**Kick-off: desktop robot arm kit for teaching**

School authorities and technical colleges are putting out tenders for a small robot arm that students build themselves and then program in C. We want to bid with a kit: five turning joints and a gripper, with the controller included. Plan on 4,000 kits a year. Tenders compare price closely, so this is a low-to-middle priced product, but it must survive several classes a year.

What the arm must do:
- Carry 75 g in the gripper anywhere in its reach, including with the arm held out level.
- Pick parts off the desk up to 180 mm from the centre of its base.
- Grip parts up to 35 mm across.
- Turn each of the five joints through at least 160°, and cover that angle within 1 s.

Where it lives:
- Indoors, on an ordinary desk. The base must fit a 180 mm square.
- Storage shelves are 400 mm apart, and the arm must fit standing straight up.
- It has to weigh under 1 kg so that a class set can be carried.
- It stands free in normal use without tipping. Some schools will screw it down.

Power and safety:
- Schools already own 9 V, 3 A plug packs. The kit must run from one.
- A stop button must cut power to the drives whatever the student's program is doing.

Building and repair:
- Students assemble it with small hand tools, without glue or soldering.
- A teacher must be able to replace any one drive without replacing the joint around it.

We are a small maker of moulded educational kits. The budget covers plastic moulds and one hard tool for metal, no more. We have no machining shop, and our packers do no fitting or adjusting.

**Design reasoning**

## What 75 g at full reach asks

The level arm is the load case that sizes the shoulder and elbow drives. With 80 mm from shoulder to elbow, 46.5 mm to the wrist and 53.9 mm to the roll face, a part held 58 mm further out is 238 mm from the shoulder and 158 mm from the elbow.

- Payload at the shoulder: 0.075 kg × 9.81 = 0.74 N, × 0.238 m = 0.175 N m. The links and their drives add an estimated 0.155, giving 0.33 N m.
- Payload at the elbow: 0.74 N × 0.158 m = 0.12 N m, plus about 0.07 for the links, giving 0.19 N m.

## Where the drives go

| Choice | Option | Result |
|---|---|---|
| Drive position | All in the base, with belts | Belts must cross several joints, and students must tension them. Rejected |
| | **A hobby servo at each joint** | The output is the pivot, and one servo can be changed alone |
| Servo size | Six standard | Four servos up to 32 g heavier add 0.18 N m at the shoulder: 0.51 against 0.4 rated. Rejected |
| | Six micro | The shoulder needs 0.33 against 0.17 rated. Rejected |
| | **Two standard, four micro** | The shoulder stays inside its rating |
| Links | Folded aluminium, 1.5 mm | Nearly twice the weight per area of 2 mm ABS, with nut holders and bosses as extra pieces. Rejected |
| | **Moulded ABS** | Bosses, nut cages and servo seats come with the shot |
| Foot | Same shape in ABS | About 0.16 kg; see below. Rejected |
| | **Cast aluminium** | About 0.42 kg, and uses the one metal tool |

| Joint | Needs | Rated / stall, N m |
|---|---|---|
| Base | No gravity load; 0.007 kg m² reaches 330°/s in 0.1 s at rated torque | 0.4 / 0.6 |
| Shoulder | 0.33 | 0.4 / 0.6 |
| Elbow | 0.19 | 0.22 / 0.32 |
| Wrist pitch | 0.12 | 0.17 / 0.25 |
| Wrist roll | About 0.01, load near the axis | 0.17 / 0.25 |
| Jaw | 0.05: 1.2 N at the lip, 42 mm out, holds 75 g at an assumed friction of 0.3 | 0.17 / 0.25 |

A plain micro servo's 0.17 N m would fall 0.02 short at the elbow. So the elbow has a stronger one in the same size of case, with metal gears, which costs more. It stalls at 0.32 N m; at the plain servo's ratio of 0.17 to 0.25, that rates it at 0.22. Its case is black, so that students can tell it from the blue ones. Its output is brass, too hard for the tapping screw that holds the other discs. It must be bought with an M2 thread, and its disc held by an M2x6 machine screw.

## Link lengths come from what must pass

- **Forearm, 46.5 mm.** Two micro servos lie end to end. Their tabs reach 21.6 mm from each shaft, leaving 3.3 mm between them.
- **Upper arm, 80 mm.** The turret's lid corner is 46 mm from the shoulder axis, so the arm's lower web starts at 50 mm, with haunches down to 48.7. The upper web ends at 58.5. The forearm's tail swings at 15.2 mm radius, which leaves 6 mm.
- **Column height.** The base servo hangs 26 mm below the deck. Standoffs of 30 mm leave 4 mm over the controller board.

## Keeping it on its feet

Beyond the shoulder, arm and payload weigh 2.0 N, centred 163 mm out. About the 75 mm edge of the foot that is 0.18 N m. Everything else, about 0.68 kg, holds down with 0.68 × 9.81 × 0.075 = 0.50 N m. If the shoulder lifts the level arm at its 0.6 N m stall torque, at most 0.6 − 2.0 × 0.075 = 0.45 reaches the edge. An ABS foot would leave only 0.31 to resist it. A full-torque start downward or from upright adds the arm's inertia force and can rock the foot, so a second controller on the board, closed to students' programs, must ramp the shoulder's moves, and from an angle that the servo reports, as the arm sinks at a stop. The ramp has to be worked out and tested, restarts after a stop included, and takes some of the 1 s allowed for a sweep. The angle's way to the board has to be worked out too, as the servo's three wires don't carry it.

## A joint that students can build

Each cheek of a fork is carried differently.

- **Driven side.** A nylon horn or disc presses on the servo's spline. Two hollow dowels, 15 mm apart, enter the cheek and carry the torque in shear. At 0.6 N m that is 40 N each. One cheek hole is round; the other is a radial slot, 3.3 × 3.7 mm, which absorbs moulding scatter without play in rotation.
- **Idle side.** An M3x8 screw clamps a brass sleeve, a steel ring and the wall to a locknut. The nylon disc turns on the sleeve with 0.2 mm of play, so the screw can be fully tightened without binding the joint. A moulded cage holds the nut, so no spanner is needed there.

Base and roll have no second bearing. That saves pieces and leaves the tilting load on the servos' outputs: 0.33 N m at the base. Their wear under it isn't known and needs an endurance test; if they work loose, the turret needs a bearing on the deck, or the gripper one on the wrist.

## Pieces and how they are made

| Pieces | Material | Process and what it asks |
|---|---|---|
| Foot | Aluminium A380 | Die casting, tapped, painted; draft and ribs |
| Deck | Aluminium 5052-H32, 2 mm | Laser-cut flat, painted; no tool |
| Turret box and lid, spacers, upper arm, forearm housing and cover, wrist housing and plate, gripper body, jaw | ABS | Injection moulding; nominal walls of 1.7 to 2 mm, 0.5° general draft, slides for side holes |
| Star horns, drive and idle discs | PA6 | Two-plate moulds; nylon for splines and running faces |
| Controller | FR4, 1.6 mm | Etched and placed, supplied soldered |
| Standoffs, sleeves | Brass | Bought |
| Servos, screws, nuts, rings, leads, ties | – | Bought |

The gripper's floor runs on as a fixed tongue, and one jaw swings down to it. The lip opens about 40 mm above the tongue.

## Power, stop and leads

The six servos stall at 2 × 0.9 + 1.0 + 3 × 0.65 = 4.75 A. A 5 A step-down converter feeds them at 5.2 V. That is 25 W before losses, close to the pack's 27 W. The stop button clears a latch that cuts the servo rail without help from the ATmega64. Each servo outlet has its own resettable fuse.

Leads are tied to the upper arm and to one column, so no pull reaches the board's plugs. Between the ties the bundle has 226 mm of free length; the joints are estimated to take up 178.

## Building and repair

1. Build the forearm and the hand as separate groups.
2. Bolt the base servo to the deck, then add horn, turret, shoulder servo, lid and the shoulder's horn.
3. Push the upper arm, forearm and hand onto their dowels in turn. Each idle disc slides in after its fork.
4. Stack foot, short standoffs, board and long standoffs. Push in the plugs and tie the leads to their column while the board is open.
5. Lower the deck, fit its four screws, join the inline couplings, tie the leads to the upper arm, and wrap and tie the bundle.

A micro servo unplugs at its coupling, and its lead comes free once the wrap is opened and the cable ties on it are cut. A standard servo's plug is reached by removing the deck's four screws.

## Check against the brief

The model that follows still lacks the shoulder's ramp, the limit on the servos' total current, the machine screw for the elbow's disc, the thicker walls, a clear way for the lead bundle, and the jaw's stiffer hood or torque limit called for in this text. All six hold up its release.

| Target | Verdict |
|---|---|
| 75 g anywhere in reach | Met by the ratings: level, the elbow needs 0.12 + 0.07 = 0.19 N m of its 0.22, and the shoulder 0.33 of its 0.4. The other joints are within theirs. Long holds are to be tested |
| Pick-up at 180 mm | The reach is there: about 210 mm with the upper arm level and the tongue's tip on the desk, where the elbow needs 0.16 N m. Picking up low parts is to be tested |
| 35 mm grip | The lip opens about 40 mm. Its hold on the largest parts is to be tested, as it then closes on them at a slant |
| 160° per joint | 180° provided; to be tested with leads fitted |
| 160° in 1 s | 0.48 s at the slower servos' 330°/s, plus the shoulder's ramp; to be tested loaded |
| 180 mm square | Met: foot 150 mm across, board corners 77 mm from centre |
| 400 mm shelf | Met: 351 mm upright |
| Under 1 kg | Met: about 840 g |
| Stands free, or screwed down | **Missed for fast moves.** Free: holds at rest, 0.50 N m against 0.18, but fast moves can rock it until the shoulder's ramp is worked out and tested. Screwed down: four lug holes; the board's tab covers one, so that screw goes in before the board |
| 9 V, 3 A pack | Normal use to be tested; all six stalled take over 2.5 A, the rating of the board's fuse, so a limit on their total current has to be worked out |
| Stop button, C programs | Provided; to be tested |
| Hand assembly, single-servo repair | Met by screws, plugs and one snap-in plate; a small spanner is needed for base nuts and standoffs, and new cable ties after most servo changes |
| Tooling | Met: one casting die, the only metal tool, and thirteen moulded shapes. The foot must come tapped and painted, as there is no machining shop |
| Price | Not costed; moulds, die, pieces and bought units must be priced for 4,000 kits a year before a bid |
| Several classes a year | **Missed.** The links suit 75 g, not rough handling. The upper arm is estimated to yield at about 9 N sideways on the gripper, and the turret's floor at about 14 N upward. Both need thicker walls, sized for students' hands and tested; the weight this adds to the upper arm takes little of the shoulder's spare 0.07 N m. How often the moulded holes take their tapping screws must also be tested; if too seldom, they need metal inserts |

Weak spots still open:
- With no brakes, the arm sinks when power is cut. The schools must be asked whether a stop may end that way; if not, shoulder and elbow need brakes or balancing springs.
- Leaning far back, the arm pushes the lead bundle aside. The bundle must be led clear of it.
- With the jaw stalled on a part, its lip may give 6 to 7 mm. The jaw needs a stiffer hood, or its servo a torque limit.

design.py (build123d, millimetres) builds the pieces and their assembly, and ends with product, the parts list, where each made piece names the folder of its shop programs. Its other words: bodies: what moves as one, the first standing still; joins: how the copies of a body hold; joints: a tree, each at 0 in the pose drawn; flexible: thin and springy; cables: drawn only; order: each copy with the way it comes from, and how far; show: about six seconds of the product at work; in_place: wound, tied or threaded where it sits; yearly: how many are made in a year; spec: the ratings, loads, sizes and flows of such a product; drives: what moves each axis; tools: tool points with their payload. Part 1 of 2:

FILE: design.py
"""Desktop teaching arm: six hobby servos, moulded links, a die-cast foot and a round controller."""

import math
from functools import cache

from build123d import *


# ---------------------------------------------------------------- pose, in degrees
BASE_TURN = -29.5
SHOULDER_LEAN = 5
ELBOW_BEND = 68.5
WRIST_DROP = 20
WRIST_ROLL = 0
JAW_DROP = 10

# ---------------------------------------------------------------- mouldings
WALL = 2
DRAFT = 0.5
SLOPE = math.tan(math.radians(DRAFT))
SHUT_OFF = 3  # degrees of lean where a mould's steel shuts on steel
SEAT = 0.05  # room between a drafted wall and what seats on it
LEAD_IN = 0.3
INSIDE_R, EDGE_R = 0.5, 0.5
ROOT_R, CORNER_R = 0.8, 1  # where loaded walls meet: round a pocket's floor, and up its corners

# ---------------------------------------------------------------- screws: clearance and pilot holes
M3_CLEAR, M3_PILOT = 3.2, 2.4
FORK_CLEAR = 2.4
M2_PILOT, M23_PILOT = 1.6, 1.8
TAB_CLEAR, TAB_HOLE = 2.7, 2.1  # a tab's hole takes a 2.6 screw's thread and passes a 2 mm screw
BIG_CLEAR, BIG_PILOT = 3.6, 2.7
WASHER_T = 0.5

# ---------------------------------------------------------------- standard hobby servo, 25-tooth spline; heights from the top of its tabs
STD_LENGTH, STD_WIDTH, STD_OFFSET = 40.7, 19.7, 10.2
STD_BELOW, STD_ABOVE, STD_HUMP, STD_BOSS, STD_TOP = 30.5, 6.5, 7.7, 8.1, 12.1
STD_TAB_T, STD_TAB_SPAN = 2.5, 55
STD_HOLES, STD_HOLE_D = (49.5, 10), 4.2
STD_RIB, STD_RIB_HEIGHT = 1.5, 1.7
STD_GROMMET = (1.5, 5, 3.4)
STD_SPLINE_D, STD_TEETH = 5.9, 25
STD_LEAD_Z = -27
STD_GEAR_PINS, STD_CASE_SCREW_D = (-9, -18), 3.4

# ---------------------------------------------------------------- micro servo, 21-tooth spline; heights from the top of its tabs
MICRO_LENGTH, MICRO_WIDTH, MICRO_OFFSET = 22.8, 12.2, 5.4
MICRO_BELOW, MICRO_ABOVE, MICRO_BOSS, MICRO_TOP = 18.4, 4, 7.3, 9.9
MICRO_TAB_T, MICRO_TAB_SPAN, MICRO_HOLES = 2.4, 32.4, 27.8
MICRO_SPLINE_D, MICRO_TEETH = 4.8, 21
MICRO_LEAD_X = -9
MICRO_CASE_SCREW_D = 2.2
TOOTH_DEPTH = 0.25
SERVO_PLAY = 0.2

# ---------------------------------------------------------------- horns and discs
PIVOT_PCD, PIVOT_BORE = 15, 8
HORN_REACH, HORN_HUB_D, HORN_TOP = 20, 9.5, 15
HORN_HOLES = (12.5, 16)
HORN_RECESS_D, HORN_RECESS = 5.2, 1.3
DISC_D, DISC_HUB_D, DISC_TOP = 21, 7.6, 12.5
DISC_RECESS_D, DISC_RECESS = 4.8, 1.2
HUB_GAP, SPLINE_PRESS = 0.3, 0.04
DOWEL_D, DOWEL_HEIGHT, DOWEL_PRESS = 3.3, 1.7, 0.04  # hollow dowels under the screws' flanges
DOWEL_SLOT = DOWEL_D + 0.4  # the second dowel's hole is this long toward the first
IDLE_D, IDLE_HUB_D, IDLE_HEIGHT = 20, 10, 6
IDLE_RECESS_D = 7
DRIVE_LOBE, IDLE_LOBE, LOBE_HEIGHT = 4.2, 4.7, 4.5

# ---------------------------------------------------------------- idle pivots: an M3x8 screw clamps sleeve, ring and wall to a caged locknut, and stands two pitches out of it
WASHER_D, RING_SEAT = 7, 0.2
BUSH_D, BUSH_BORE, BUSH_LENGTH = 4, 3.1, 1.5  # the sleeve
RUN_PLAY, END_PLAY = 0.2, 0.1  # of the disc on its sleeve: across, and at each end
NUT_AF, NUT_HEIGHT, LOCKNUT_HEIGHT = 5.5, 2.4, 3.9
NUT_SEAT, NUT_PLAY, CAGE_T, CAGE_SLOT = 1.1, 0.15, 1.1, 3.6

# ---------------------------------------------------------------- foot
FOOT_R, FOOT_HEIGHT, FOOT_FLOOR_Z = 75, 30, 26
DRUM_R, DRUM_DRAFT, RIM_INNER_R = 60, 3.5, 56
DRUM_WALL, FLOOR_T, CORE_DRAFT = 4.5, 4.5, 3
FINS, FIN_T, FIN_DRAFT, FIN_ROOT_R = 40, 3.4, 1.4, 0.8
FIN_KNEE_R, FIN_LEDGE_Z, FIN_LEDGE = 62.5, 14, (68, 72.5)
LUGS, LUG_HEIGHT, LUG_R, LUG_HOLE_D = 8, 6, 67, 4
LUG_BOSS_D, LUG_BOSS_Z, LUG_BOSS_HOLE_D = 6.2, 15, 3
LUG_WEB, LUG_WEB_Z = 4.8, 12.5
FOOT_RIBS, FOOT_RIB_T, FOOT_RIB_DRAFT, FOOT_RING_R = 12, 4, 2.2, 20
FOOT_RECESS, POCKET_R = 2, 1.5
FOOT_BOSS_D, FOOT_BOSS_DEPTH = 7, 5

# ---------------------------------------------------------------- standoffs, controller and deck
COLUMN_R, STANDOFF_AF, STUD = 50, 4.7, 5
SHORT_STANDOFF, LONG_STANDOFF = 6, 30
BOARD_R, BOARD_T, TAB_WIDTH, TAB_REACH = 54, 1.6, 60, 71
PITCH = 2.54
SOCKET_Y, SOCKET_STEP, SOCKET_PIN, SOCKET_HOLE_D = 35, 8, 0.64, 1
SOCKET_BASE, PLUG_HEIGHT, PLUG_CONTACT = 3, 13, 0.6
SOCKET_XS = [(k - 2.5) * SOCKET_STEP for k in range(6)]
DECK_R, DECK_T, DECK_HOLE_D, DECK_HOLE_Y = 58, 2, 10, 20
DECK_WINDOW, DECK_NOTCH, DECK_SCREW_D = (STD_LENGTH + 0.6, STD_WIDTH + 0.6), STD_GROMMET[1] + 0.6, 3.4
BOARD_Z = FOOT_FLOOR_Z + SHORT_STANDOFF
DECK_Z = BOARD_Z + BOARD_T + LONG_STANDOFF

# ---------------------------------------------------------------- turret
TURRET_LENGTH, TURRET_WIDTH, TURRET_HEIGHT, TURRET_X, TURRET_R = 73, 41, 27, -7.5, 3
SHOULDER_HEIGHT = 16.7
LID_SCREW_XS = (-37, 21)
LID_CUP_D, LID_RECESS_D, LID_RECESS, LID_CUP_FLOOR = 8.6, 6.2, 2.2, 1.6
LID_CUP = LID_RECESS + LID_CUP_FLOOR - WALL
LIP_T, LIP_HEIGHT, LIP_PLAY = 1.1, 1, 0.15
POST_D, POST_PILOT_DEPTH = 6, 10
TURRET_PORT_X, TURRET_PORT = 20, (5, 9)
SPACER, SPACER_CORE_D = (8.5, 17.6, 8), 4
CRADLE_Y, CRADLE_TOP = -13.8, 23
TURRET_Z = DECK_Z + DECK_T + STD_TAB_T + HORN_TOP
SHOULDER_TAB_Y = -TURRET_WIDTH / 2 + WALL + SEAT

# ---------------------------------------------------------------- upper arm
UPPER_LENGTH, CHEEK_WIDTH = 80, 20.5
LOWER_NEAR_Y, LOWER_FAR_Y = SHOULDER_TAB_Y - HORN_TOP, TURRET_WIDTH / 2 + WASHER_T + IDLE_HEIGHT
FORK_NEAR_Y, FORK_GAP = -28, 45.5
FORK_FAR_Y = FORK_NEAR_Y + FORK_GAP
WEB_ZS, STEP_R = (50, 56.5), 3.5
HAUNCH, HAUNCH_RUN = 1.3, 4  # under each step, which the base servo twists
GUSSET, RIB_T = (4, 7), 1.5
SLOT_X, SLOT_WIDTH, LOWER_SLOT, UPPER_SLOT = 5.5, 4, (10, 42), (60, 76)

# ---------------------------------------------------------------- forearm
FORE_LENGTH, FORE_END, FORE_HEIGHT, FORE_R, FORE_WALL = 46.5, 12.8, 16.2, 2.5, 1.7
FORE_TAB_Y = FORK_NEAR_Y + DISC_TOP
FORE_NEAR_Y, FORE_FAR_Y = FORE_TAB_Y - SEAT - FORE_WALL, FORK_FAR_Y - IDLE_HEIGHT - WASHER_T
FORE_POSTS, FORE_POST_D = [(8.5, -8), (-FORE_LENGTH / 2, -3), (-FORE_LENGTH - 8.5, -8)], 4.6
FORE_PORT_D = 9  # passes a servo's plug
FORE_SLOT_AT, FORE_SLOT = (-33, 6), (9, 4.5)

# ---------------------------------------------------------------- wrist
WRIST_FRONT, WRIST_BACK, WRIST_R = 39, 20, 2.5
ROLL_Y = -3
EAR_HOLE_D, EAR_HOLE_AT = 4, (-11, 5)
EAR_SLOT = (2.2, 7)
PLATE_BARB, PLATE_PLAY, PLATE_NOTCH = 0.5, 0.1, (6, 4)
ARM_T, ARM_SLIT, ARM_ROOT, ARM_TIP, BARB_WIDTH = 1.4, 1, 8.25, -3.3, 2
PLATE_RIB_X, PLATE_RIB, PLATE_RIB_HEIGHT = 11.5, 14, 1.5
ROLL_BOSS_D, ROLL_BOSS = 4.6, 4
WRIST_Y, WRIST_WIDTH = FORK_NEAR_Y + FORK_GAP / 2, FORK_GAP + 2 * (WALL + SEAT)
HAND_X = -WRIST_FRONT - MICRO_TAB_T - DISC_TOP

# ---------------------------------------------------------------- gripper
HAND_LENGTH, HAND_WIDTH, HAND_HEIGHT, HAND_R, HAND_FRONT_R = 39.5, 27, 24, 2.5, 2
PALM_LENGTH, TONGUE_LENGTH, TONGUE_WIDTH = 58, 70.5, 9
JAW_X, JAW_Z = -28, 5.6
CAGE_FOOT, CAGE_WINDOW = 2.7, (8.2, 4.4)
JAW_CHEEK_R, JAW_EDGE_R = 12.3, 0.5
JAW_SHUT, JAW_OPEN = -29, 34  # lip on the tongue, and 40 mm above it
RAMP_ANGLE, RAMP_START, RAMP_WIDE, RAMP_LENGTH = 36, 2, 12, 17.5
PAD_T, PAD_RUN_OUT, PAD_ROOT_R, PAD_FLANK = 1.4, 14, 1.5, 20  # under the ramp's driven end
DISC_ROOM, RELIEF_RUN_OUT = 0.3, 3  # between the ramp and the drive disc
HOOD_LENGTH, HOOD_WIDTH, HOOD_R = 27.5, 30, 4
LIP_ANGLE, LIP_LENGTH, LIP_NOTCH = 55, 13, (11, 3.5)
JAW_TAB_Y = HAND_WIDTH / 2 - WALL - SEAT
JAW_NEAR_Y, JAW_FAR_Y = -HAND_WIDTH / 2 - WASHER_T - IDLE_HEIGHT, JAW_TAB_Y + DISC_TOP

# ---------------------------------------------------------------- leads and their bundle
WIRE_D = 1.2
LEAD_WIDTH, LAYER = 3 * WIRE_D + 0.1, WIRE_D + 0.1  # flat leads lie on each other
BUNDLE_X, BUNDLE_Y = 66, -18
COUPLING = (4, 9.6, 28)
COUPLING_STEP = 5
COUPLING_AT = [(x + side * COUPLING_STEP / 2, y, z) for x, y, z in ((BUNDLE_X, BUNDLE_Y, 86), (BUNDLE_X + 3.5, BUNDLE_Y - 4, 42)) for side in (-1, 1)]
WRAP_D, WRAP_T, WRAP_WIDTH, WRAP_PITCH, WRAP_TURNS, WRAP_Z = 15.6, 0.7, 12, 28, 1.5, 74
SLEEVE_D = 10
TIE_D, TIE_Z = 15, 74.5
TIE_WIDTH, TIE_T, TIE_HEAD = 2.5, 1, (4.5, 4, 4.5)
ARM_TIE_Y, ARM_TIE_Z = FORK_FAR_Y + WALL / 2, 64  # round the bar behind the far cheek's slot
COLUMN_TIE_Z = 48  # round the right column
FAN_Y, FAN_Z, FAN_R = 17, 58, 10  # the lane under the deck, and the turn from it toward each plug

UP = (Align.CENTER, Align.CENTER, Align.MIN)
DOWN = (Align.CENTER, Align.CENTER, Align.MAX)


# ================================================================ shared features
def level(z):
    return Plane.XY.offset(z)


def across(y):
    """The XZ plane at y; its normal points to -y."""
    return Plane.XZ.offset(-y)


def around(radius, count, start=0):
    turns = [math.radians(start + 360 * k / count) for k in range(count)]
    return [(radius * math.cos(t), radius * math.sin(t)) for t in turns]


def spline_points(d, teeth):
    tips, roots = around(d / 2, teeth), around(d / 2 - TOOTH_DEPTH, teeth, 180 / teeth)
    return [p for pair in zip(tips, roots) for p in pair]


@cache
def tub(centre, length, width, radius, z0, z1, true_at, plane=Plane.XY, floor_r=0):
    """A drafted block from z0 to z1 that widens upward, and is length x width at the height true_at."""
    less = (true_at - z0) * SLOPE
    with BuildPart() as block:
        with BuildSketch(plane.offset(z0)):
            with Locations(centre):
                RectangleRounded(length - 2 * less, width - 2 * less, radius - less)
        extrude(amount=z1 - z0, taper=-DRAFT)
        if floor_r:
            fillet(edges().group_by(Axis(plane.origin, plane.z_dir))[0], floor_r)
    return block.part


def peg(d, height, draft=DRAFT, align=UP, mode=Mode.ADD):
    """A drafted round boss or core pin, d across at its root."""
    tip = d / 2 - height * math.tan(math.radians(draft))
    Cone(*((d / 2, tip) if align == UP else (tip, d / 2)), height, align=align, mode=mode)


def blend(z, d, radius=INSIDE_R):
    """Rounds the roots of the bosses, d across, that stand at the height z."""
    rings = edges().filter_by(GeomType.CIRCLE).filter_by_position(Axis.Z, z - 0.01, z + 0.01)
    fillet([e for e in rings if abs(e.radius - d / 2) < 0.1], radius)


def servo_notch(length, depth):
    """A notch from a wall's rim, at the origin, that takes a servo's case; its mouth has a lead-in."""
    half, mouth = length / 2 + SERVO_PLAY, 2 * LEAD_IN
    side = [(half, -depth), (half, -mouth), (half + 2 * mouth, mouth)]
    Polygon(*side, *[(-x, y) for x, y in reversed(side)], align=None)


@cache
def dowel_holes(turn=0, wider=0):
    """A round hole locates a hub's first dowel; a radial slot grips the second by its flanks and takes up the scatter of their distance"""
    first, second = around(PIVOT_PCD / 2, 2, turn)
    with BuildSketch() as holes:
        with Locations(first):
            Circle((DOWEL_D + wider) / 2)
        with Locations(second):
            SlotOverall(DOWEL_SLOT + wider, DOWEL_D + wider, rotation=turn)
    return holes.sketch


@cache
def pivot_holes(turn=0, driven=False, wider=0):
    """The centre hole and four screw holes of every cheek; in a driven cheek the two that are used take the hub's dowels."""
    with BuildSketch() as holes:
        Circle(PIVOT_BORE / 2)
        with Locations(*around(PIVOT_PCD / 2, 4, turn)):
            Circle(FORK_CLEAR / 2)
        if driven:
            add(dowel_holes(turn, wider))
    return holes.sketch


NUT_ROOM = (NUT_AF + NUT_PLAY, LOCKNUT_HEIGHT + NUT_PLAY)
NUT_CORNER = NUT_ROOM[0] / math.sqrt(3)


@cache
def nut_cage(below):
    """Two ribs behind a wall that hold a pivot's locknut; the pivot lies on the wall's outer face at the origin, with the inside toward +y"""
    grow = below * SLOPE
    with BuildPart() as ribs:
        with BuildSketch(level(-below)):
            with Locations((CAGE_SLOT / 2 - grow, NUT_SEAT)):
                Rectangle((NUT_ROOM[0] - CAGE_SLOT) / 2 + CAGE_T + 2 * grow, NUT_ROOM[1] + CAGE_T + grow, align=Align.MIN)
            mirror(about=Plane.YZ)
        extrude(amount=below + NUT_CORNER, taper=DRAFT)
    return ribs.part


@cache
def nut_slot():
    """The slot down which the locknut drops into its cage, to rest on two flats and be kept from turning"""
    wide, deep = NUT_ROOM
    way_down = tub((0, NUT_SEAT + deep / 2), wide, deep, 0.2, -NUT_CORNER, 2 * wide, 0)
    with BuildPart() as slot:
        with BuildSketch(Plane.XZ):
            Polygon((0, -NUT_CORNER), (wide, 0), (wide, 3 * wide), (-wide, 3 * wide), (-wide, 0), align=None)
        extrude(amount=-2 * deep)
        add(way_down, mode=Mode.INTERSECT)
    return slot.part


STD_HOLE_XS = [-STD_OFFSET + side * STD_HOLES[0] / 2 for side in (-1, 1)]
STD_HOLE_SPOTS = [(x, side * STD_HOLES[1] / 2) for x in STD_HOLE_XS for side in (-1, 1)]
MICRO_HOLE_XS = [-MICRO_OFFSET + side * MICRO_HOLES / 2 for side in (-1, 1)]
COLUMNS = around(COLUMN_R, 4)


# ================================================================ base
def make_fin():
    root = DRUM_R - DRUM_WALL + 1
    with BuildPart() as fin:
        with BuildSketch(Plane.XZ):
            Polygon((root, 0), (FOOT_R, 0), (FIN_LEDGE[1], FIN_LEDGE_Z), (FIN_LEDGE[0], FIN_LEDGE_Z), (FIN_KNEE_R, FOOT_FLOOR_Z), (root, FOOT_FLOOR_Z), align=None)
            fillet([v for v in vertices() if v.X > root + 1 and v.Y > 1], 1.2)
        extrude(amount=FIN_T, both=True)
        with BuildSketch():
            Rectangle(4 * FOOT_R, FIN_T)
        extrude(amount=FOOT_HEIGHT, taper=FIN_DRAFT, mode=Mode.INTERSECT)
        flanks = [f for f in faces() if abs(f.normal_at().Y) > 0.9]
        fillet([e for f in flanks for e in f.edges() if e.center().Z > 1 and e.center().X > root + 1], 0.6)
    return fin.part


def foot_pocket():
    """One of the pockets under the foot's floor."""
    with BuildPart() as pocket:
        with BuildSketch():
            Circle(DRUM_R - DRUM_WALL - 0.5)
            Circle(FOOT_RING_R + FOOT_RIB_T / 4, mode=Mode.SUBTRACT)
            with PolarLocations(0, FOOT_RIBS, 180 / FOOT_RIBS):
                Rectangle(DRUM_R, FOOT_RIB_T - 1.5, align=(Align.MIN, Align.CENTER), mode=Mode.SUBTRACT)
            sector = faces().sort_by(Axis.X)[-1]
        extrude(sector, amount=FOOT_FLOOR_Z - FLOOR_T, taper=FOOT_RIB_DRAFT)
        fillet(edges().filter_by(lambda e: e.center().Z > 1), POCKET_R)
    return pocket.part


def is_fin_root(edge):
    x, y, z = edge.center()
    on_drum = abs(math.hypot(x, y) - DRUM_R + z * math.tan(math.radians(DRUM_DRAFT))) < 0.08
    return on_drum and edge.geom_type != GeomType.CIRCLE and edge.length > FOOT_HEIGHT / 2


@cache
def make_foot(tapped=True):
    """Finned die casting, hollow underneath, with a tapped boss for each column."""
    under = FOOT_FLOOR_Z - FLOOR_T
    inner = DRUM_R - DRUM_WALL
    half_step = 180 / FINS
    fin, pocket = make_fin(), foot_pocket()
    with BuildPart() as foot:
        peg(2 * DRUM_R, FOOT_HEIGHT, DRUM_DRAFT)
        with Locations((0, 0, FOOT_HEIGHT)):
            peg(2 * RIM_INNER_R, FOOT_HEIGHT - FOOT_FLOOR_Z, 2 * CORE_DRAFT, DOWN, Mode.SUBTRACT)
        fillet(edges().filter_by(GeomType.CIRCLE).filter_by_position(Axis.Z, FOOT_FLOOR_Z, FOOT_HEIGHT), 0.8)

        # Hollow underneath: a shallow recess, a middle pocket, and a ring of pockets with ribs between them
        peg(2 * inner, FOOT_RECESS, CORE_DRAFT, mode=Mode.SUBTRACT)
        peg(2 * FOOT_RING_R - FOOT_RIB_T / 2, under, CORE_DRAFT, mode=Mode.SUBTRACT)
        blend(under, 2 * FOOT_RING_R - FOOT_RIB_T / 2 - 2 * under * math.tan(math.radians(CORE_DRAFT)), POCKET_R)
        with PolarLocations(0, FOOT_RIBS):
            add(pocket, mode=Mode.SUBTRACT)
        with Locations(level(under)), Locations(*COLUMNS):
            peg(FOOT_BOSS_D, FOOT_BOSS_DEPTH, 2 * CORE_DRAFT - 1, DOWN)
        if tapped:
            with Locations(*COLUMNS):
                Cylinder(1.5, FOOT_HEIGHT, align=UP, mode=Mode.SUBTRACT)  # M3, through

        with PolarLocations(0, FINS, half_step):
            add(fin)

        # Lugs: a floor between two fins; every other one carries a boss.
        reach = FOOT_R - 1
        with BuildSketch():
            with PolarLocations(0, LUGS):
                Polygon(*[(r, side * r * math.tan(math.radians(half_step))) for r, side in ((inner + 2, -1), (reach, -1), (reach, 1), (inner + 2, 1))], align=None)
        extrude(amount=LUG_HEIGHT, taper=2 * CORE_DRAFT)
        with Locations(level(LUG_HEIGHT)), Locations(*around(LUG_R, LUGS // 2, 360 / LUGS)):
            peg(LUG_BOSS_D, LUG_BOSS_Z - LUG_HEIGHT, 2)
        with BuildSketch(level(LUG_HEIGHT)):  # webs tie each boss to its fins
            with PolarLocations(LUG_R, LUGS // 2, 360 / LUGS):
                Rectangle(LUG_WEB, 2 * LUG_R * math.tan(math.radians(half_step)))
        extrude(amount=LUG_WEB_Z - LUG_HEIGHT, taper=2)
        with Locations(level(LUG_BOSS_Z)), Locations(*around(LUG_R, LUGS // 2, 360 / LUGS)):
            peg(LUG_BOSS_HOLE_D + 0.4, LUG_BOSS_Z - LUG_HEIGHT, CORE_DRAFT, DOWN, Mode.SUBTRACT)
        with Locations(level(LUG_HEIGHT)), Locations(*around(LUG_R, LUGS // 2)):
            peg(LUG_HOLE_D + 0.8, LUG_HEIGHT, CORE_DRAFT + 1, DOWN, Mode.SUBTRACT)
        fillet([e for e in edges() if is_fin_root(e)], FIN_ROOT_R)
    return foot.part


def make_standoff(length):
    """M3 hexagon standoff, stud below and thread above."""
    with BuildPart() as standoff:
        with BuildSketch():
            RegularPolygon(STANDOFF_AF / 2, 6, major_radius=False)
        extrude(amount=length)
        Cylinder(1.5, STUD, align=DOWN)
        chamfer(edges().sort_by(Axis.Z)[0], LEAD_IN)
        with Locations((0, 0, length)):
            Cylinder(1.5, min(length - 1, 8), align=DOWN, mode=Mode.SUBTRACT)
    return standoff.part


def make_controller():
    with BuildPart() as board:
        with BuildSketch():
            Circle(BOARD_R)
            Rectangle(TAB_WIDTH, TAB_REACH, align=(Align.CENTER, Align.MAX))
            with Locations(*COLUMNS):
                Circle(M3_CLEAR / 2, mode=Mode.SUBTRACT)
            with Locations(*[(x, SOCKET_Y) for x in SOCKET_XS]), GridLocations(0, PITCH, 1, 3):
                Circle(SOCKET_HOLE_D / 2, mode=Mode.SUBTRACT)
        extrude(amount=BOARD_T)
    return board.part


def make_deck():
    with BuildPart() as deck:
        with BuildSketch():
            Circle(DECK_R)
            with Locations((-STD_OFFSET, 0)):
                RectangleRounded(*DECK_WINDOW, 1, mode=Mode.SUBTRACT)
                RectangleRounded(DECK_WINDOW[0] / 2 + STD_GROMMET[0], DECK_NOTCH, 1, align=(Align.MIN, Align.CENTER), mode=Mode.SUBTRACT)  # passes the servo's grommet
            with Locations(*COLUMNS, *STD_HOLE_SPOTS):
                Circle(DECK_SCREW_D / 2, mode=Mode.SUBTRACT)
            with Locations((0, -DECK_HOLE_Y), (0, DECK_HOLE_Y)):
                Circle(DECK_HOLE_D / 2, mode=Mode.SUBTRACT)
        extrude(amount=DECK_T)
    return deck.part


# ================================================================ turret
TURRET_PIVOT = Location((0, TURRET_WIDTH / 2, SHOULDER_HEIGHT), (0, 0, 180))


def turret_room():
    return tub((TURRET_X, 0), TURRET_LENGTH - 2 * WALL, TURRET_WIDTH - 2 * WALL, TURRET_R - WALL, WALL, TURRET_HEIGHT + 1, SHOULDER_HEIGHT, floor_r=INSIDE_R)


def make_turret_box():
    """Open box on the base horn; the shoulder servo drops into the notch in its front wall."""
    post_top = TURRET_HEIGHT - LID_CUP
    notch_z = SHOULDER_HEIGHT - STD_WIDTH / 2 - SERVO_PLAY
    room = turret_room()
    shell = tub((TURRET_X, 0), TURRET_LENGTH, TURRET_WIDTH, TURRET_R, 0, TURRET_HEIGHT, SHOULDER_HEIGHT)
    cage, slot = nut_cage(SHOULDER_HEIGHT - WALL), nut_slot()
    with BuildPart() as box:
        add(shell)
        fillet(edges().group_by(Axis.Z)[0], 1)
        add(room, mode=Mode.SUBTRACT)

        # Posts for the lid's screws, cored from below and tied to the end walls
        for x, end in zip(LID_SCREW_XS, (-1, 1)):
            wall_x = TURRET_X + end * (TURRET_LENGTH - WALL) / 2
            with Locations((x, 0, WALL)):
                peg(POST_D, post_top - WALL)
            with BuildSketch(level(WALL)):
                with Locations(((x + wall_x) / 2, 0)):
                    Rectangle(abs(wall_x - x), RIB_T)
            extrude(amount=post_top - WALL - 2, taper=DRAFT)
            with Locations((x, 0, post_top)):
                peg(M3_PILOT + 0.1, POST_PILOT_DEPTH, align=DOWN, mode=Mode.SUBTRACT)
            with Locations((x, 0, 0)):
                peg(M3_CLEAR, post_top - POST_PILOT_DEPTH, mode=Mode.SUBTRACT)

        # A cradle for each servo spacer: it stands on a ledge, between the servo and a guide rib, and a second rib backs it against its screws
        room_for = LIP_PLAY - (SHOULDER_HEIGHT - WALL) * SLOPE
        back = SHOULDER_TAB_Y + STD_TAB_T + SPACER[2] + room_for
        for x, end in zip(STD_HOLE_XS, (-1, 1)):
            wall_x = TURRET_X + end * (TURRET_LENGTH - WALL) / 2
            with BuildSketch(level(WALL)):
                for y, tip in ((CRADLE_Y, x + end * (SPACER[0] / 2 + room_for)), (back, x - end * SPACER[0] / 4)):
                    with Locations(((tip + wall_x) / 2, y)):
                        Rectangle(abs(wall_x - tip), RIB_T, align=(Align.CENTER, Align.MIN))
            extrude(amount=CRADLE_TOP - WALL, taper=DRAFT)
            with BuildSketch(level(WALL)):
                with Locations((x, CRADLE_Y)):
                    Rectangle(RIB_T, back + RIB_T / 2 - CRADLE_Y, align=(Align.CENTER, Align.MIN))
            extrude(amount=SHOULDER_HEIGHT - SPACER[1] / 2 - WALL, taper=DRAFT)

        with Locations(TURRET_PIVOT):
            add(cage)
            add(slot, mode=Mode.SUBTRACT)
        with BuildSketch():
            add(pivot_holes(driven=True))
        extrude(amount=WALL, mode=Mode.SUBTRACT)

        with BuildSketch(across(-TURRET_WIDTH / 2 + WALL + 0.5)):
            with Locations((-STD_OFFSET, TURRET_HEIGHT)):
                servo_notch(STD_LENGTH, TURRET_HEIGHT - notch_z)
            with Locations((0, SHOULDER_HEIGHT)):
                with Locations((-STD_OFFSET, 0)):
                    Rectangle(STD_LENGTH + 11, STD_RIB + 2 * SERVO_PLAY)
                with Locations(*STD_HOLE_SPOTS):
                    Circle(BIG_CLEAR / 2)
        extrude(amount=WALL + 1, mode=Mode.SUBTRACT)

        # Idle pivot and the way out for the lead
        with BuildSketch(across(TURRET_WIDTH / 2 + 0.5)):
            with Locations((0, SHOULDER_HEIGHT)):
                Circle(M3_CLEAR / 2)
                with Locations((TURRET_PORT_X, 0)):
                    RectangleRounded(*TURRET_PORT, 1.5)
        extrude(amount=WALL + 1, mode=Mode.SUBTRACT)
    return box.part


def make_turret_lid():
    grow = 2 * (TURRET_HEIGHT - SHOULDER_HEIGHT) * SLOPE
    length, width = TURRET_LENGTH + grow, TURRET_WIDTH + grow
    with BuildPart() as lid:
        with BuildSketch():
            with Locations((TURRET_X, 0)):
                RectangleRounded(length, width, TURRET_R)
        extrude(amount=WALL, taper=1)
        fillet(edges().group_by(Axis.Z)[-1], 0.8)

        # Lips find the end walls and the far wall
        with BuildSketch():
            with Locations((TURRET_X, 0)), GridLocations(length - 2 * (WALL + LIP_PLAY) - LIP_T, width / 2, 2, 2):
                Rectangle(LIP_T, 9)
            with Locations((TURRET_X, width / 2 - WALL - LIP_PLAY - LIP_T / 2)):
                Rectangle(length / 2, LIP_T)
        extrude(amount=-LIP_HEIGHT)
        with Locations(*[(x, 0, 0) for x in LID_SCREW_XS]):
            peg(LID_CUP_D, LID_CUP, 2, DOWN)
            with Locations((0, 0, WALL)):
                peg(LID_RECESS_D, LID_RECESS, 1, DOWN, Mode.SUBTRACT)
            Cylinder(M3_CLEAR / 2, 4 * WALL, mode=Mode.SUBTRACT)
        blend(0, LID_CUP_D)
    return lid.part


def make_servo_spacer():
    """Stands in its cradle behind a tab of the shoulder servo and takes its two screws"""
    with BuildPart() as spacer:
        with BuildSketch():
            RectangleRounded(*SPACER[:2], 1)
        extrude(amount=-SPACER[2], taper=1)
        with GridLocations(0, STD_HOLES[1], 1, 2):
            peg(BIG_PILOT + 0.1, SPACER[2], align=DOWN, mode=Mode.SUBTRACT)
            Cone(BIG_PILOT / 2, BIG_PILOT / 2 + LEAD_IN, LEAD_IN, align=DOWN, mode=Mode.SUBTRACT)
        peg(SPACER_CORE_D, SPACER[2] - 1.6, 2, DOWN, Mode.SUBTRACT)
    return spacer.part


# ================================================================ horns and discs: the face that carries a cheek is z = 0
def spline_hub(hub_d, height, socket_z, spline_d, teeth, recess_d, recess, hole_d):
    """Hub below a horn's plate: a socket that is a light press on the servo's spline (25T x 5.9 or 21T x 4.8), floor, and a recess for the centre screw."""
    with BuildPart() as hub:
        peg(hub_d, height, 1, DOWN)
    with BuildPart() as hollow:
        with BuildSketch(level(socket_z)):
            Polygon(*spline_points(spline_d - SPLINE_PRESS, teeth), align=None)
        extrude(amount=-height)
        with Locations((0, 0, -height)):
            Cone(spline_d / 2 + 0.1, spline_d / 2 - TOOTH_DEPTH - 0.1, TOOTH_DEPTH + 0.2, align=UP)
        Cylinder(hole_d / 2, height, align=DOWN)
        peg(recess_d, recess, 1, DOWN)
    return hub.part, hollow.part


def screw_lobes(width):
    with BuildPart() as lobes:
        with BuildSketch(level(-WALL)):
            with PolarLocations(0, 2, angular_range=180):
                SlotCenterToCenter(PIVOT_PCD, width)
        extrude(amount=WALL - LOBE_HEIGHT, taper=1)
    return lobes.part


def hub_dowels():
    """Two hollow dowels, which their screws draw into the cheek as a light press: they centre it, clock it and carry the torque in shear without play"""
    with BuildPart() as dowels:
        with Locations(*around(PIVOT_PCD / 2, 2)):
            peg(DOWEL_D + DOWEL_PRESS, DOWEL_HEIGHT)
        chamfer(edges().group_by(Axis.Z)[-1], LEAD_IN)
    return dowels.part


def make_star_horn():
    hub, hollow = spline_hub(HORN_HUB_D, HORN_TOP - STD_BOSS - HUB_GAP, STD_TOP - HORN_TOP, STD_SPLINE_D, STD_TEETH, HORN_RECESS_D, HORN_RECESS, FORK_CLEAR)
    lobes, dowels = screw_lobes(DRIVE_LOBE), hub_dowels()
    with BuildPart() as horn:
        with BuildSketch():
            with PolarLocations(0, 4):
                Polygon((0, -4.6), (HORN_REACH - 2, -2), (HORN_REACH - 2, 2), (0, 4.6), align=None)
            fillet([v for v in vertices() if math.hypot(v.X, v.Y) < PIVOT_PCD / 2], 2)
            with PolarLocations(HORN_REACH - 2, 4):
                Circle(2)
            with Locations(*[p for r in HORN_HOLES for p in around(r, 4)]):
                Circle(0.7, mode=Mode.SUBTRACT)
        extrude(amount=-WALL)
        add([hub, lobes, dowels])
        add(hollow, mode=Mode.SUBTRACT)
        with Locations(*around(PIVOT_PCD / 2, 4)):
            Cylinder(M2_PILOT / 2, 2 * LOBE_HEIGHT, mode=Mode.SUBTRACT)
    return horn.part


def make_drive_disc():
    hub, hollow = spline_hub(DISC_HUB_D, DISC_TOP - MICRO_BOSS - HUB_GAP, MICRO_TOP - DISC_TOP, MICRO_SPLINE_D, MICRO_TEETH, DISC_RECESS_D, DISC_RECESS, 2.2)
    lobes, dowels = screw_lobes(DRIVE_LOBE), hub_dowels()
    with BuildPart() as disc:
        peg(DISC_D, WALL, 1, DOWN)
        chamfer(edges().filter_by(GeomType.CIRCLE).sort_by(Axis.Z)[-1], LEAD_IN)
        add(hub)
        blend(-WALL, DISC_HUB_D)
        add([lobes, dowels])
        add(hollow, mode=Mode.SUBTRACT)
        with Locations(*around(PIVOT_PCD / 2, 4)):
            Cylinder(M2_PILOT / 2, 2 * LOBE_HEIGHT, mode=Mode.SUBTRACT)
    return disc.part


def make_idle_disc():
    """Flange with a hollow stub that turns on the pivot's sleeve; a seat in the stub's end carries the thrust ring in."""
    lobes = screw_lobes(IDLE_LOBE)
    with BuildPart() as disc:
        peg(IDLE_D, WALL, 1, DOWN)
        chamfer(edges().filter_by(GeomType.CIRCLE).sort_by(Axis.Z)[-1], LEAD_IN)  # leads it in behind the cheek
        peg(IDLE_HUB_D, IDLE_HEIGHT + RING_SEAT, 1, DOWN)
        add(lobes)
        peg(IDLE_RECESS_D, IDLE_HEIGHT - BUSH_LENGTH + END_PLAY, 1, DOWN, Mode.SUBTRACT)
        with Locations((0, 0, END_PLAY - IDLE_HEIGHT)):
            Cylinder((WASHER_D + RUN_PLAY) / 2, WASHER_T, align=DOWN, mode=Mode.SUBTRACT)
        Cylinder((BUSH_D + RUN_PLAY) / 2, IDLE_HEIGHT, align=DOWN, mode=Mode.SUBTRACT)
        chamfer(edges().filter_by(GeomType.CIRCLE).group_by(SortBy.RADIUS)[0].sort_by(Axis.Z)[-1], LEAD_IN / 2)
        with Locations(*around(PIVOT_PCD / 2, 4)):
            Cylinder(M23_PILOT / 2, LOBE_HEIGHT, align=DOWN, mode=Mode.SUBTRACT)
    return disc.part


# ================================================================ upper arm: shoulder at the origin, elbow on +z
@cache
def upper_arm_blank():
    """Two forks back to back, drafted both ways from x = 0, before their ends are rounded and pierced."""
    low, high = -CHEEK_WIDTH, UPPER_LENGTH + CHEEK_WIDTH
    centre = (FORK_NEAR_Y + FORK_GAP / 2, (WEB_ZS[0] + WALL + WEB_ZS[1]) / 2)
    pocket = tub(centre, FORK_GAP, WEB_ZS[1] - WEB_ZS[0] - WALL, CORNER_R, RIB_T / 2, CHEEK_WIDTH, RIB_T / 2, Plane.YZ, ROOT_R)
    with BuildPart() as blank:
        with BuildSketch(Plane.YZ) as section:
            with Locations((LOWER_NEAR_Y - WALL, low)):
                Rectangle(LOWER_FAR_Y - LOWER_NEAR_Y + 2 * WALL, WEB_ZS[0] + WALL - low, align=Align.MIN)
            fillet(vertices().group_by(Axis.Y)[-1], STEP_R)
            with BuildSketch(mode=Mode.SUBTRACT):
                under = WEB_ZS[0] - HAUNCH
                Polygon(
                    (LOWER_NEAR_Y, low), (LOWER_FAR_Y, low), (LOWER_FAR_Y, under), (FORK_FAR_Y, under), (FORK_FAR_Y - HAUNCH_RUN, WEB_ZS[0]),
                    (FORK_NEAR_Y + HAUNCH_RUN, WEB_ZS[0]), (FORK_NEAR_Y, under), (LOWER_NEAR_Y, under), align=None,
                )
                fillet([v for v in vertices() if v.Y > 0], STEP_R - WALL)
            for y in (FORK_NEAR_Y - WALL, FORK_FAR_Y):
                with Locations((y, WEB_ZS[0] + WALL / 2)):
                    Rectangle(WALL, high - WEB_ZS[0], align=Align.MIN)
            with Locations((FORK_NEAR_Y, WEB_ZS[1])):
                Rectangle(FORK_GAP, WALL, align=Align.MIN)
            fillet([v for v in vertices() if WEB_ZS[0] + 1 < v.Y < UPPER_LENGTH and FORK_NEAR_Y - WALL - 0.1 < v.X < FORK_FAR_Y + WALL + 0.1], 0.8)
        outline = section.sketch.face()
        for side in (1, -1):
            extrude(Face(outline.outer_wire()), amount=CHEEK_WIDTH / 2, dir=(side, 0, 0), taper=DRAFT)
        # The pocket between the webs is cored from both sides, down to a middle rib with rounded roots.
        add([pocket, pocket.mirror(Plane.YZ)], mode=Mode.SUBTRACT)
    return blank.part


def upper_arm_openings(driven):
    with BuildSketch() as openings:
        with Locations((0, 0), (0, UPPER_LENGTH)):
            add(pivot_holes(driven=driven))
        for z0, z1 in (LOWER_SLOT, UPPER_SLOT):
            with Locations((-SLOT_X, (z0 + z1) / 2), (SLOT_X, (z0 + z1) / 2)):
                SlotOverall(z1 - z0, SLOT_WIDTH, rotation=90)
    return openings.sketch


def make_upper_arm():
    blank, near, far = upper_arm_blank(), upper_arm_openings(True), upper_arm_openings(False)
    top = WEB_ZS[1] + WALL
    with BuildPart() as arm:
        add(blank)
        with BuildSketch(Plane.XZ):
            with Locations((0, UPPER_LENGTH / 2)):
                SlotCenterToCenter(UPPER_LENGTH, CHEEK_WIDTH, rotation=90)
        extrude(amount=UPPER_LENGTH, both=True, mode=Mode.INTERSECT)
        outer_faces = (LOWER_NEAR_Y - WALL, LOWER_FAR_Y + WALL)
        fillet([e for e in edges() if e.center().Z < 0 and abs(e.center().X) > 1 and any(abs(e.center().Y - y) < 0.2 for y in outer_faces)], EDGE_R)
        for openings, side in ((near, 1), (far, -1)):
            with BuildSketch(Plane.XZ):
                add(openings)
            extrude(amount=side * UPPER_LENGTH, mode=Mode.SUBTRACT)
        with BuildSketch(Plane.YZ):
            for y, z, inward, away in ((FORK_NEAR_Y, top, 1, 1), (FORK_FAR_Y, top, -1, 1), (LOWER_NEAR_Y, WEB_ZS[0] - HAUNCH, 1, -1), (LOWER_FAR_Y, WEB_ZS[0] - HAUNCH, -1, -1)):
                corners = [(y - inward * 0.4, z + away * GUSSET[1]), (y - inward * 0.4, z - away * 0.4), (y + inward * GUSSET[0], z - away * 0.4)]
                Polygon(*corners[:: inward * away], align=None)
        extrude(amount=RIB_T / 2, both=True)
    return arm.part


# ================================================================ forearm: elbow at the origin, wrist on -x
FORE_CENTRE = (-FORE_LENGTH / 2, (FORE_NEAR_Y + FORE_FAR_Y) / 2)
FORE_SIZE = (FORE_LENGTH + 2 * FORE_END, FORE_FAR_Y - FORE_NEAR_Y)
FORE_RIM_Z = FORE_HEIGHT / 2 - FORE_WALL
FORE_SERVOS = ((0, 1), (-FORE_LENGTH, -1))  # shaft, and which way round the servo lies
FORE_PIVOTS = [Location((x, FORE_FAR_Y, 0), (0, 0, 180)) for x, _ in FORE_SERVOS]


def forearm_room():
    return tub(FORE_CENTRE, FORE_SIZE[0] - 2 * FORE_WALL, FORE_SIZE[1] - 2 * FORE_WALL, FORE_R - FORE_WALL, -FORE_RIM_Z, FORE_RIM_Z + 1, 0, floor_r=INSIDE_R)


def make_forearm_housing():
    """Trough for the elbow and wrist servos, which drop into notches in its near wall."""
    bottom = -FORE_HEIGHT / 2
    shell, room = tub(FORE_CENTRE, *FORE_SIZE, FORE_R, bottom, FORE_RIM_Z, 0), forearm_room()
    cage, slot = nut_cage(FORE_RIM_Z), nut_slot()
    with BuildPart() as housing:
        add(shell)
        fillet(edges().group_by(Axis.Z)[0], 0.8)
        add(room, mode=Mode.SUBTRACT)
        with Locations(*FORE_PIVOTS):
            add(cage)
            add(slot, mode=Mode.SUBTRACT)

        # Holes for the cover's screws, and a slot for the wrist servo's lead
        with BuildSketch(level(bottom)):
            with Locations(*FORE_POSTS):
                Circle(FORK_CLEAR / 2)
            with Locations(FORE_SLOT_AT):
                RectangleRounded(*FORE_SLOT, 1)
        extrude(amount=FORE_WALL, mode=Mode.SUBTRACT)

        with BuildSketch(across(FORE_NEAR_Y + FORE_WALL + 0.5)):
            for x, turned in FORE_SERVOS:
                with Locations((x - turned * MICRO_OFFSET, FORE_RIM_Z)):
                    servo_notch(MICRO_LENGTH, 2 * FORE_RIM_Z)
                with Locations(*[(x + turned * hole, 0) for hole in MICRO_HOLE_XS]):
                    Circle(TAB_CLEAR / 2)
        extrude(amount=FORE_WALL + 1, mode=Mode.SUBTRACT)
        with BuildSketch(across(FORE_FAR_Y + 0.5)):
            with Locations(*[(x, 0) for x, _ in FORE_SERVOS]):
                Circle(M3_CLEAR / 2)
        extrude(amount=FORE_WALL + 1, mode=Mode.SUBTRACT)
        with BuildSketch(Plane.YZ.offset(FORE_END + 0.5)):
            with Locations((FORE_CENTRE[1], 0)):
                Circle(FORE_PORT_D / 2)
        extrude(amount=-FORE_WALL - 1, mode=Mode.SUBTRACT)
    return housing.part

def make_forearm_cover():
    grow = 2 * FORE_RIM_Z * SLOPE
    post = 2 * FORE_RIM_Z
    with BuildPart() as cover:
        with BuildSketch():
            with Locations(FORE_CENTRE):
                RectangleRounded(FORE_SIZE[0] + grow, FORE_SIZE[1] + grow, FORE_R)
        extrude(amount=FORE_WALL, taper=1)
        fillet(edges().group_by(Axis.Z)[-1], 0.6)

        # Posts for three screws from below, and lips that find the side walls
        with Locations(*FORE_POSTS):
            peg(FORE_POST_D, post, align=DOWN)
            with Locations((0, 0, -post)):
                peg(M23_PILOT + 0.05, post, mode=Mode.SUBTRACT)
        blend(0, FORE_POST_D)
        with BuildSketch():
            with Locations((FORE_CENTRE[0], FORE_FAR_Y - FORE_WALL - LIP_PLAY - LIP_T / 2)):
                Rectangle(FORE_LENGTH - 10, LIP_T)
            with Locations((FORE_CENTRE[0], FORE_TAB_Y + LIP_PLAY + LIP_T / 2)):
                Rectangle(2.6, LIP_T)
        extrude(amount=-LIP_HEIGHT)
    return cover.part


# ================================================================ wrist: pitch axis at the origin, hand on -x
WRIST_PLANE = Plane.YZ
ROLL_HOLE_YS = [ROLL_Y - x for x in MICRO_HOLE_XS]


def wrist_room():
    return tub((WRIST_Y, 0), WRIST_WIDTH - 2 * WALL, CHEEK_WIDTH - 2 * WALL, 1, WALL - WRIST_FRONT, CHEEK_WIDTH, 0, WRIST_PLANE, INSIDE_R)


def wrist_gap():
    """The drafted room between the ears."""
    return tub((WRIST_Y, 0), WRIST_WIDTH - 2 * WALL, 2 * CHEEK_WIDTH, 0.8, -WRIST_BACK, CHEEK_WIDTH, 0, WRIST_PLANE)


def make_wrist_housing():
    """Box for the roll servo, with two ears that straddle the forearm."""
    shell = tub((WRIST_Y, 0), WRIST_WIDTH, CHEEK_WIDTH, WRIST_R, -WRIST_FRONT, -WRIST_BACK, -WRIST_BACK, WRIST_PLANE)
    room, gap = wrist_room(), wrist_gap()
    with BuildPart() as housing:
        with BuildSketch(across(WRIST_Y)):
            Circle(CHEEK_WIDTH / 2)
            Rectangle(WRIST_BACK, CHEEK_WIDTH, align=(Align.MAX, Align.CENTER))
        extrude(amount=WRIST_WIDTH / 2, both=True)
        fillet([e for e in edges().filter_by(Plane.XZ) if e.center().X > -WRIST_BACK + 1 and abs(e.center().Y - WRIST_Y) > 1], EDGE_R)
        for side, driven in ((1, True), (-1, False)):
            with BuildSketch(across(WRIST_Y)):
                add(pivot_holes(90, driven))
                with Locations((EAR_HOLE_AT[0], 0)), GridLocations(0, 2 * EAR_HOLE_AT[1], 1, 2):
                    Circle(EAR_HOLE_D / 2)
                with Locations((-WRIST_BACK + EAR_SLOT[0] / 2, 0)):
                    Rectangle(*EAR_SLOT)
            extrude(amount=side * WRIST_WIDTH, mode=Mode.SUBTRACT)
        add(gap, mode=Mode.SUBTRACT)
        add(shell)
        fillet(edges().group_by(Axis.X)[0], WRIST_R - 0.5)
        add(room, mode=Mode.SUBTRACT)

        with Locations(WRIST_PLANE.offset(WALL - WRIST_FRONT)), Locations(*[(y, 0) for y in ROLL_HOLE_YS]):
            peg(ROLL_BOSS_D, ROLL_BOSS, 1)
        with BuildSketch(WRIST_PLANE.offset(-WRIST_FRONT)):
            with Locations((ROLL_Y + MICRO_OFFSET, 0)):
                Rectangle(MICRO_LENGTH + 2 * SERVO_PLAY, MICRO_WIDTH + 2 * SERVO_PLAY)
            with Locations(*[(y, 0) for y in ROLL_HOLE_YS]):
                Circle(M2_PILOT / 2)
        extrude(amount=WALL + ROLL_BOSS, mode=Mode.SUBTRACT)
    return housing.part


def make_wrist_plate():
    """Closes the wrist from behind. Four ribs enter the box and give it its height; at each end a barb on a spring arm snaps into an ear's slot, and is pushed back through it."""
    opening = CHEEK_WIDTH - 2 * WALL - 2 * WRIST_BACK * SLOPE
    half = WRIST_WIDTH / 2 - WALL - WRIST_BACK * SLOPE - PLATE_PLAY
    with BuildPart() as plate:
        with BuildSketch():
            Rectangle(2 * half, CHEEK_WIDTH)
            with Locations((0, CHEEK_WIDTH / 2)):
                RectangleRounded(PLATE_NOTCH[0], 2 * PLATE_NOTCH[1], 1, mode=Mode.SUBTRACT)
            slit_x, slit_end = half - ARM_T - ARM_SLIT / 2, ARM_TIP - ARM_SLIT
            with Locations((0, (ARM_ROOT + slit_end) / 2)), GridLocations(2 * slit_x, 0, 2, 1):
                SlotOverall(ARM_ROOT - slit_end, ARM_SLIT, rotation=90, mode=Mode.SUBTRACT)
            with Locations((0, slit_end + ARM_SLIT / 2)), GridLocations(2 * half, 0, 2, 1):
                Rectangle(2 * (half - slit_x), ARM_SLIT, mode=Mode.SUBTRACT)
        extrude(amount=WALL)
        with BuildSketch(across(ARM_TIP)):
            tip = half + PLATE_PLAY + PLATE_BARB
            Polygon((half, 0), (tip, WALL - 0.6), (tip, WALL), (half, WALL), align=None)
            mirror(about=Plane.YZ)
        extrude(amount=-BARB_WIDTH)
        with BuildSketch():
            with GridLocations(2 * PLATE_RIB_X, opening - 2 * LIP_PLAY - RIB_T, 2, 2):
                Rectangle(PLATE_RIB, RIB_T)
        extrude(amount=-PLATE_RIB_HEIGHT, taper=DRAFT)
        chamfer(edges().group_by(Axis.Z)[0], LEAD_IN)
    return plate.part


# ================================================================ gripper: the roll disc's face at the origin
HAND_PIVOT = Location((JAW_X, -HAND_WIDTH / 2, JAW_Z))


def hand_room():
    return tub((-WALL - PALM_LENGTH, 0), 2 * PALM_LENGTH, HAND_WIDTH - 2 * WALL, CORNER_R, WALL - HAND_HEIGHT / 2, HAND_HEIGHT, JAW_Z, floor_r=ROOT_R)


def cage_window():
    """The nut's cage hangs above the driver's way to the roll disc's screws; a pin through the floor forms its underside, and leans on its three free sides"""
    drop = HAND_HEIGHT / 2 + CAGE_FOOT
    with BuildPart() as window:
        with BuildSketch(level(CAGE_FOOT)):
            with Locations((JAW_X, WALL - HAND_WIDTH / 2)):
                Rectangle(*CAGE_WINDOW, align=(Align.CENTER, Align.MIN))
        extrude(amount=-drop, taper=-SHUT_OFF)
        split(bisect_by=Plane((0, WALL - HAND_WIDTH / 2, CAGE_FOOT), z_dir=(0, 1, -SLOPE)))
    return window.part


def make_gripper_body():
    """Open box for the jaw servo; its floor runs on as the fixed jaw."""
    bottom, top = -HAND_HEIGHT / 2, HAND_HEIGHT / 2
    half = HAND_WIDTH / 2
    room, window = hand_room(), cage_window()
    cage, slot = nut_cage(JAW_Z - CAGE_FOOT), nut_slot()
    with BuildPart() as body:
        with BuildSketch(level(bottom)):
            Polygon((0, half), (-PALM_LENGTH, half), (-PALM_LENGTH, TONGUE_WIDTH / 2), (-TONGUE_LENGTH, TONGUE_WIDTH / 2), (-TONGUE_LENGTH, -TONGUE_WIDTH / 2), (-PALM_LENGTH, -TONGUE_WIDTH / 2), (-PALM_LENGTH, -half), (0, -half), align=None)
            fillet(vertices().group_by(Axis.X)[-1], HAND_R)
            fillet([v for v in vertices() if v.X < -HAND_LENGTH], 3)
        extrude(amount=HAND_HEIGHT)
        with BuildSketch(Plane.XZ):
            Polygon((-2 * PALM_LENGTH, bottom + WALL), (-HAND_LENGTH - 0.4, bottom + WALL), (-HAND_LENGTH, top), (0, top), (0, top + WALL), (-2 * PALM_LENGTH, top + WALL), align=None)
            fillet([v for v in vertices() if -PALM_LENGTH < v.X < -1], HAND_FRONT_R)
        extrude(amount=HAND_WIDTH, both=True, mode=Mode.SUBTRACT)
        fillet(edges().filter_by(Plane.XY).filter_by(lambda e: e.center().Z > bottom + 1 and abs(e.center().Y) > half - 0.01), EDGE_R)
        add([room, window], mode=Mode.SUBTRACT)
        with Locations(HAND_PIVOT):
            add(cage)
            add(slot, mode=Mode.SUBTRACT)

        with BuildSketch(across(half)):
            with Locations((JAW_X + MICRO_OFFSET, top)):
                servo_notch(MICRO_LENGTH, top - JAW_Z + MICRO_WIDTH / 2 + SERVO_PLAY)
            with Locations(*[(JAW_X - x, JAW_Z) for x in MICRO_HOLE_XS]):
                Circle(TAB_CLEAR / 2)
        extrude(amount=WALL + 1, mode=Mode.SUBTRACT)
        with BuildSketch(across(-half)):
            with Locations((JAW_X, JAW_Z)):
                Circle(M3_CLEAR / 2)
        extrude(amount=-WALL - 1, mode=Mode.SUBTRACT)
        with BuildSketch(Plane.YZ):
            Circle(DISC_RECESS_D / 2)
            add(dowel_holes())
        extrude(amount=-WALL - 1, mode=Mode.SUBTRACT)
    return body.part


def on_ramp(along, inset=0):
    """A place on the jaw's ramp, measured from where it touches the cheeks' circle."""
    t = math.radians(RAMP_ANGLE)
    r = JAW_CHEEK_R - inset
    return (r * math.sin(t) - along * math.cos(t), r * math.cos(t) + along * math.sin(t))


def hood_line(inset):
    """Rear edge, two bends and tip of the hood, inset from its outer face."""
    ramp, lip = math.radians(RAMP_ANGLE), math.radians(LIP_ANGLE)
    x, z = on_ramp(RAMP_LENGTH)
    nose = x - HOOD_LENGTH
    return [
        on_ramp(RAMP_START, inset),
        (x - inset * math.tan(ramp / 2), z - inset),
        (nose + inset * math.tan(lip / 2), z - inset),
        (nose - LIP_LENGTH * math.cos(lip) + inset * math.sin(lip), z - LIP_LENGTH * math.sin(lip) - inset * math.cos(lip)),
    ]


LIP_X = hood_line(0)[3][0] + 0.5  # the lip's sharp corner is cut back to a land


def jaw_gap():
    """The room between the jaw's cheeks, which widens downward."""
    with BuildPart() as gap:
        with BuildSketch(Plane.YZ):
            low, high = -2 * JAW_CHEEK_R, 3 * JAW_CHEEK_R
            near, far = JAW_NEAR_Y - SEAT, JAW_FAR_Y + SEAT
            Polygon((near + low * SLOPE, low), (far - low * SLOPE, low), (far - high * SLOPE, high), (near + high * SLOPE, high), align=None)
        extrude(amount=2 * PALM_LENGTH, both=True)
    return gap.part


def ramp_pad():
    """Thickens the ramp from below where it carries the servo's torque from the driven cheek to the hood; its rear flank clears the servo with the jaw open"""
    (x, z), front = on_ramp(RAMP_START, WALL), on_ramp(RAMP_WIDE)[0]
    ramp, flank = math.radians(RAMP_ANGLE), math.radians(PAD_FLANK)
    high, low = z + (x - front) * math.tan(ramp), z - (x - front) * math.tan(flank)
    in_cheek, root = JAW_FAR_Y + WALL / 2, PAD_T + 2 * PAD_ROOT_R
    with BuildPart() as thickening:
        with BuildSketch(Plane((x, 0, z), x_dir=(0, 1, 0), z_dir=(-math.cos(ramp), 0, math.sin(ramp)))):
            Polygon((0, 0), (in_cheek, 0), (in_cheek, root), (JAW_FAR_Y, root), (JAW_FAR_Y, PAD_T), (PAD_RUN_OUT, PAD_T), align=None)
            fillet(vertices().sort_by_distance((JAW_FAR_Y, PAD_T, 0))[0], PAD_ROOT_R)
        extrude(amount=RAMP_WIDE)
        with BuildSketch(Plane.XZ):
            Polygon((x, z), (front, high), (front + 2 * (high - low) * SLOPE, low), align=None)
        extrude(amount=-in_cheek, mode=Mode.INTERSECT)
    return thickening.part


def make_jaw():
    """Bent hood on two round cheeks, pivot at the origin; the notch in its lip takes the tongue."""
    outer, inner = hood_line(0), hood_line(WALL)
    near, far = JAW_NEAR_Y - SEAT - WALL, JAW_FAR_Y + SEAT + WALL
    half, shoulder_x = HOOD_WIDTH / 2, on_ramp(RAMP_WIDE)[0]
    lip_plane = Plane((outer[3][0], 0, outer[3][1]), x_dir=(0, -1, 0), z_dir=(-math.sin(math.radians(LIP_ANGLE)), 0, math.cos(math.radians(LIP_ANGLE))))
    gap, thickening = jaw_gap(), ramp_pad()
    with BuildPart() as hood:
        with BuildSketch(across(far)):
            Polygon(*outer, *inner[::-1], align=None)
            for line, radius in ((outer, HOOD_R), (inner, HOOD_R - WALL)):
                fillet([v for v in vertices() if any(math.dist((v.X, v.Y), p) < 0.01 for p in line[1:3])], radius)
        extrude(amount=far - near)
        with BuildSketch():
            Polygon((JAW_CHEEK_R, far), (shoulder_x, far), (shoulder_x, half), (LIP_X, half - 0.4), (LIP_X, 0.4 - half), (shoulder_x, -half), (shoulder_x, near), (JAW_CHEEK_R, near), align=None)
            fillet([v for v in vertices() if abs(abs(v.Y) - half) < 0.01], 2)
        extrude(amount=3 * JAW_CHEEK_R, both=True, mode=Mode.INTERSECT)
        with BuildSketch(lip_plane.offset(0.5)):
            Rectangle(2 * HOOD_WIDTH, 2 * LIP_NOTCH[1])
            with GridLocations((HOOD_WIDTH + LIP_NOTCH[0]) / 2 - 0.4, 0, 2, 1), Locations((0, LIP_NOTCH[1])):
                RectangleRounded((HOOD_WIDTH - LIP_NOTCH[0]) / 2 - 0.2, 2 * LIP_NOTCH[1], 2, mode=Mode.SUBTRACT)
        extrude(amount=-WALL - 1, mode=Mode.SUBTRACT)
        add(thickening)

        # A relief clears the drive disc's rim, also on the jaw's way onto the dowels
        with BuildSketch():
            rim, start = DISC_D / 2 + DISC_ROOM, JAW_FAR_Y - WALL - DOWEL_HEIGHT - RUN_PLAY - DISC_ROOM
            Polygon((0, start - RELIEF_RUN_OUT), (rim - RELIEF_RUN_OUT, start - RELIEF_RUN_OUT), (rim, start), (rim, far), (0, far), align=None)
        revolve(axis=Axis.Y, mode=Mode.SUBTRACT)
    with BuildPart() as jaw:
        with BuildSketch(across(far)):
            Circle(JAW_CHEEK_R)
            corner = on_ramp(RAMP_WIDE)
            Polygon((0, 0), on_ramp(0), corner, (corner[0], 0), align=None)
            fillet([v for v in vertices() if abs(v.X - corner[0]) < 0.01 and v.Y < JAW_CHEEK_R], 1.5)
        extrude(amount=far - near)
        add(gap, mode=Mode.SUBTRACT)
        for y, inward in ((far, 1), (near, -1)):
            with BuildSketch(across(y)):
                add(pivot_holes(90 - RAMP_ANGLE, driven=y == far, wider=2 * WALL * math.tan(math.radians(1))))
            extrude(amount=inward * (WALL + 0.5), taper=1, mode=Mode.SUBTRACT)
        add(hood.part)
        rims = [e for side in (0, -1) for e in faces().sort_by(Axis.Y)[side].outer_wire().edges()]
        fillet(rims + [e for e in edges().filter_by(Axis.Y) if math.dist((e.center().X, e.center().Z), corner) < 0.01], JAW_EDGE_R)
    return jaw.part


# ================================================================ bought units
def case_screws(centre, length, width, z, d):
    """The four sunk cross-head screws in the corners of a servo's bottom lid."""
    with Locations((centre, 0, z)), GridLocations(length - d - 0.8, width - d - 0.8, 2, 2):
        Cylinder(d / 2, 0.8, align=UP, mode=Mode.SUBTRACT)
        Cylinder(d / 2 - 0.2, 0.8, align=UP)
        for turn in (0, 90):
            Box(0.6 * d, 0.15 * d, 0.5, rotation=(0, 0, turn), align=UP, mode=Mode.SUBTRACT)
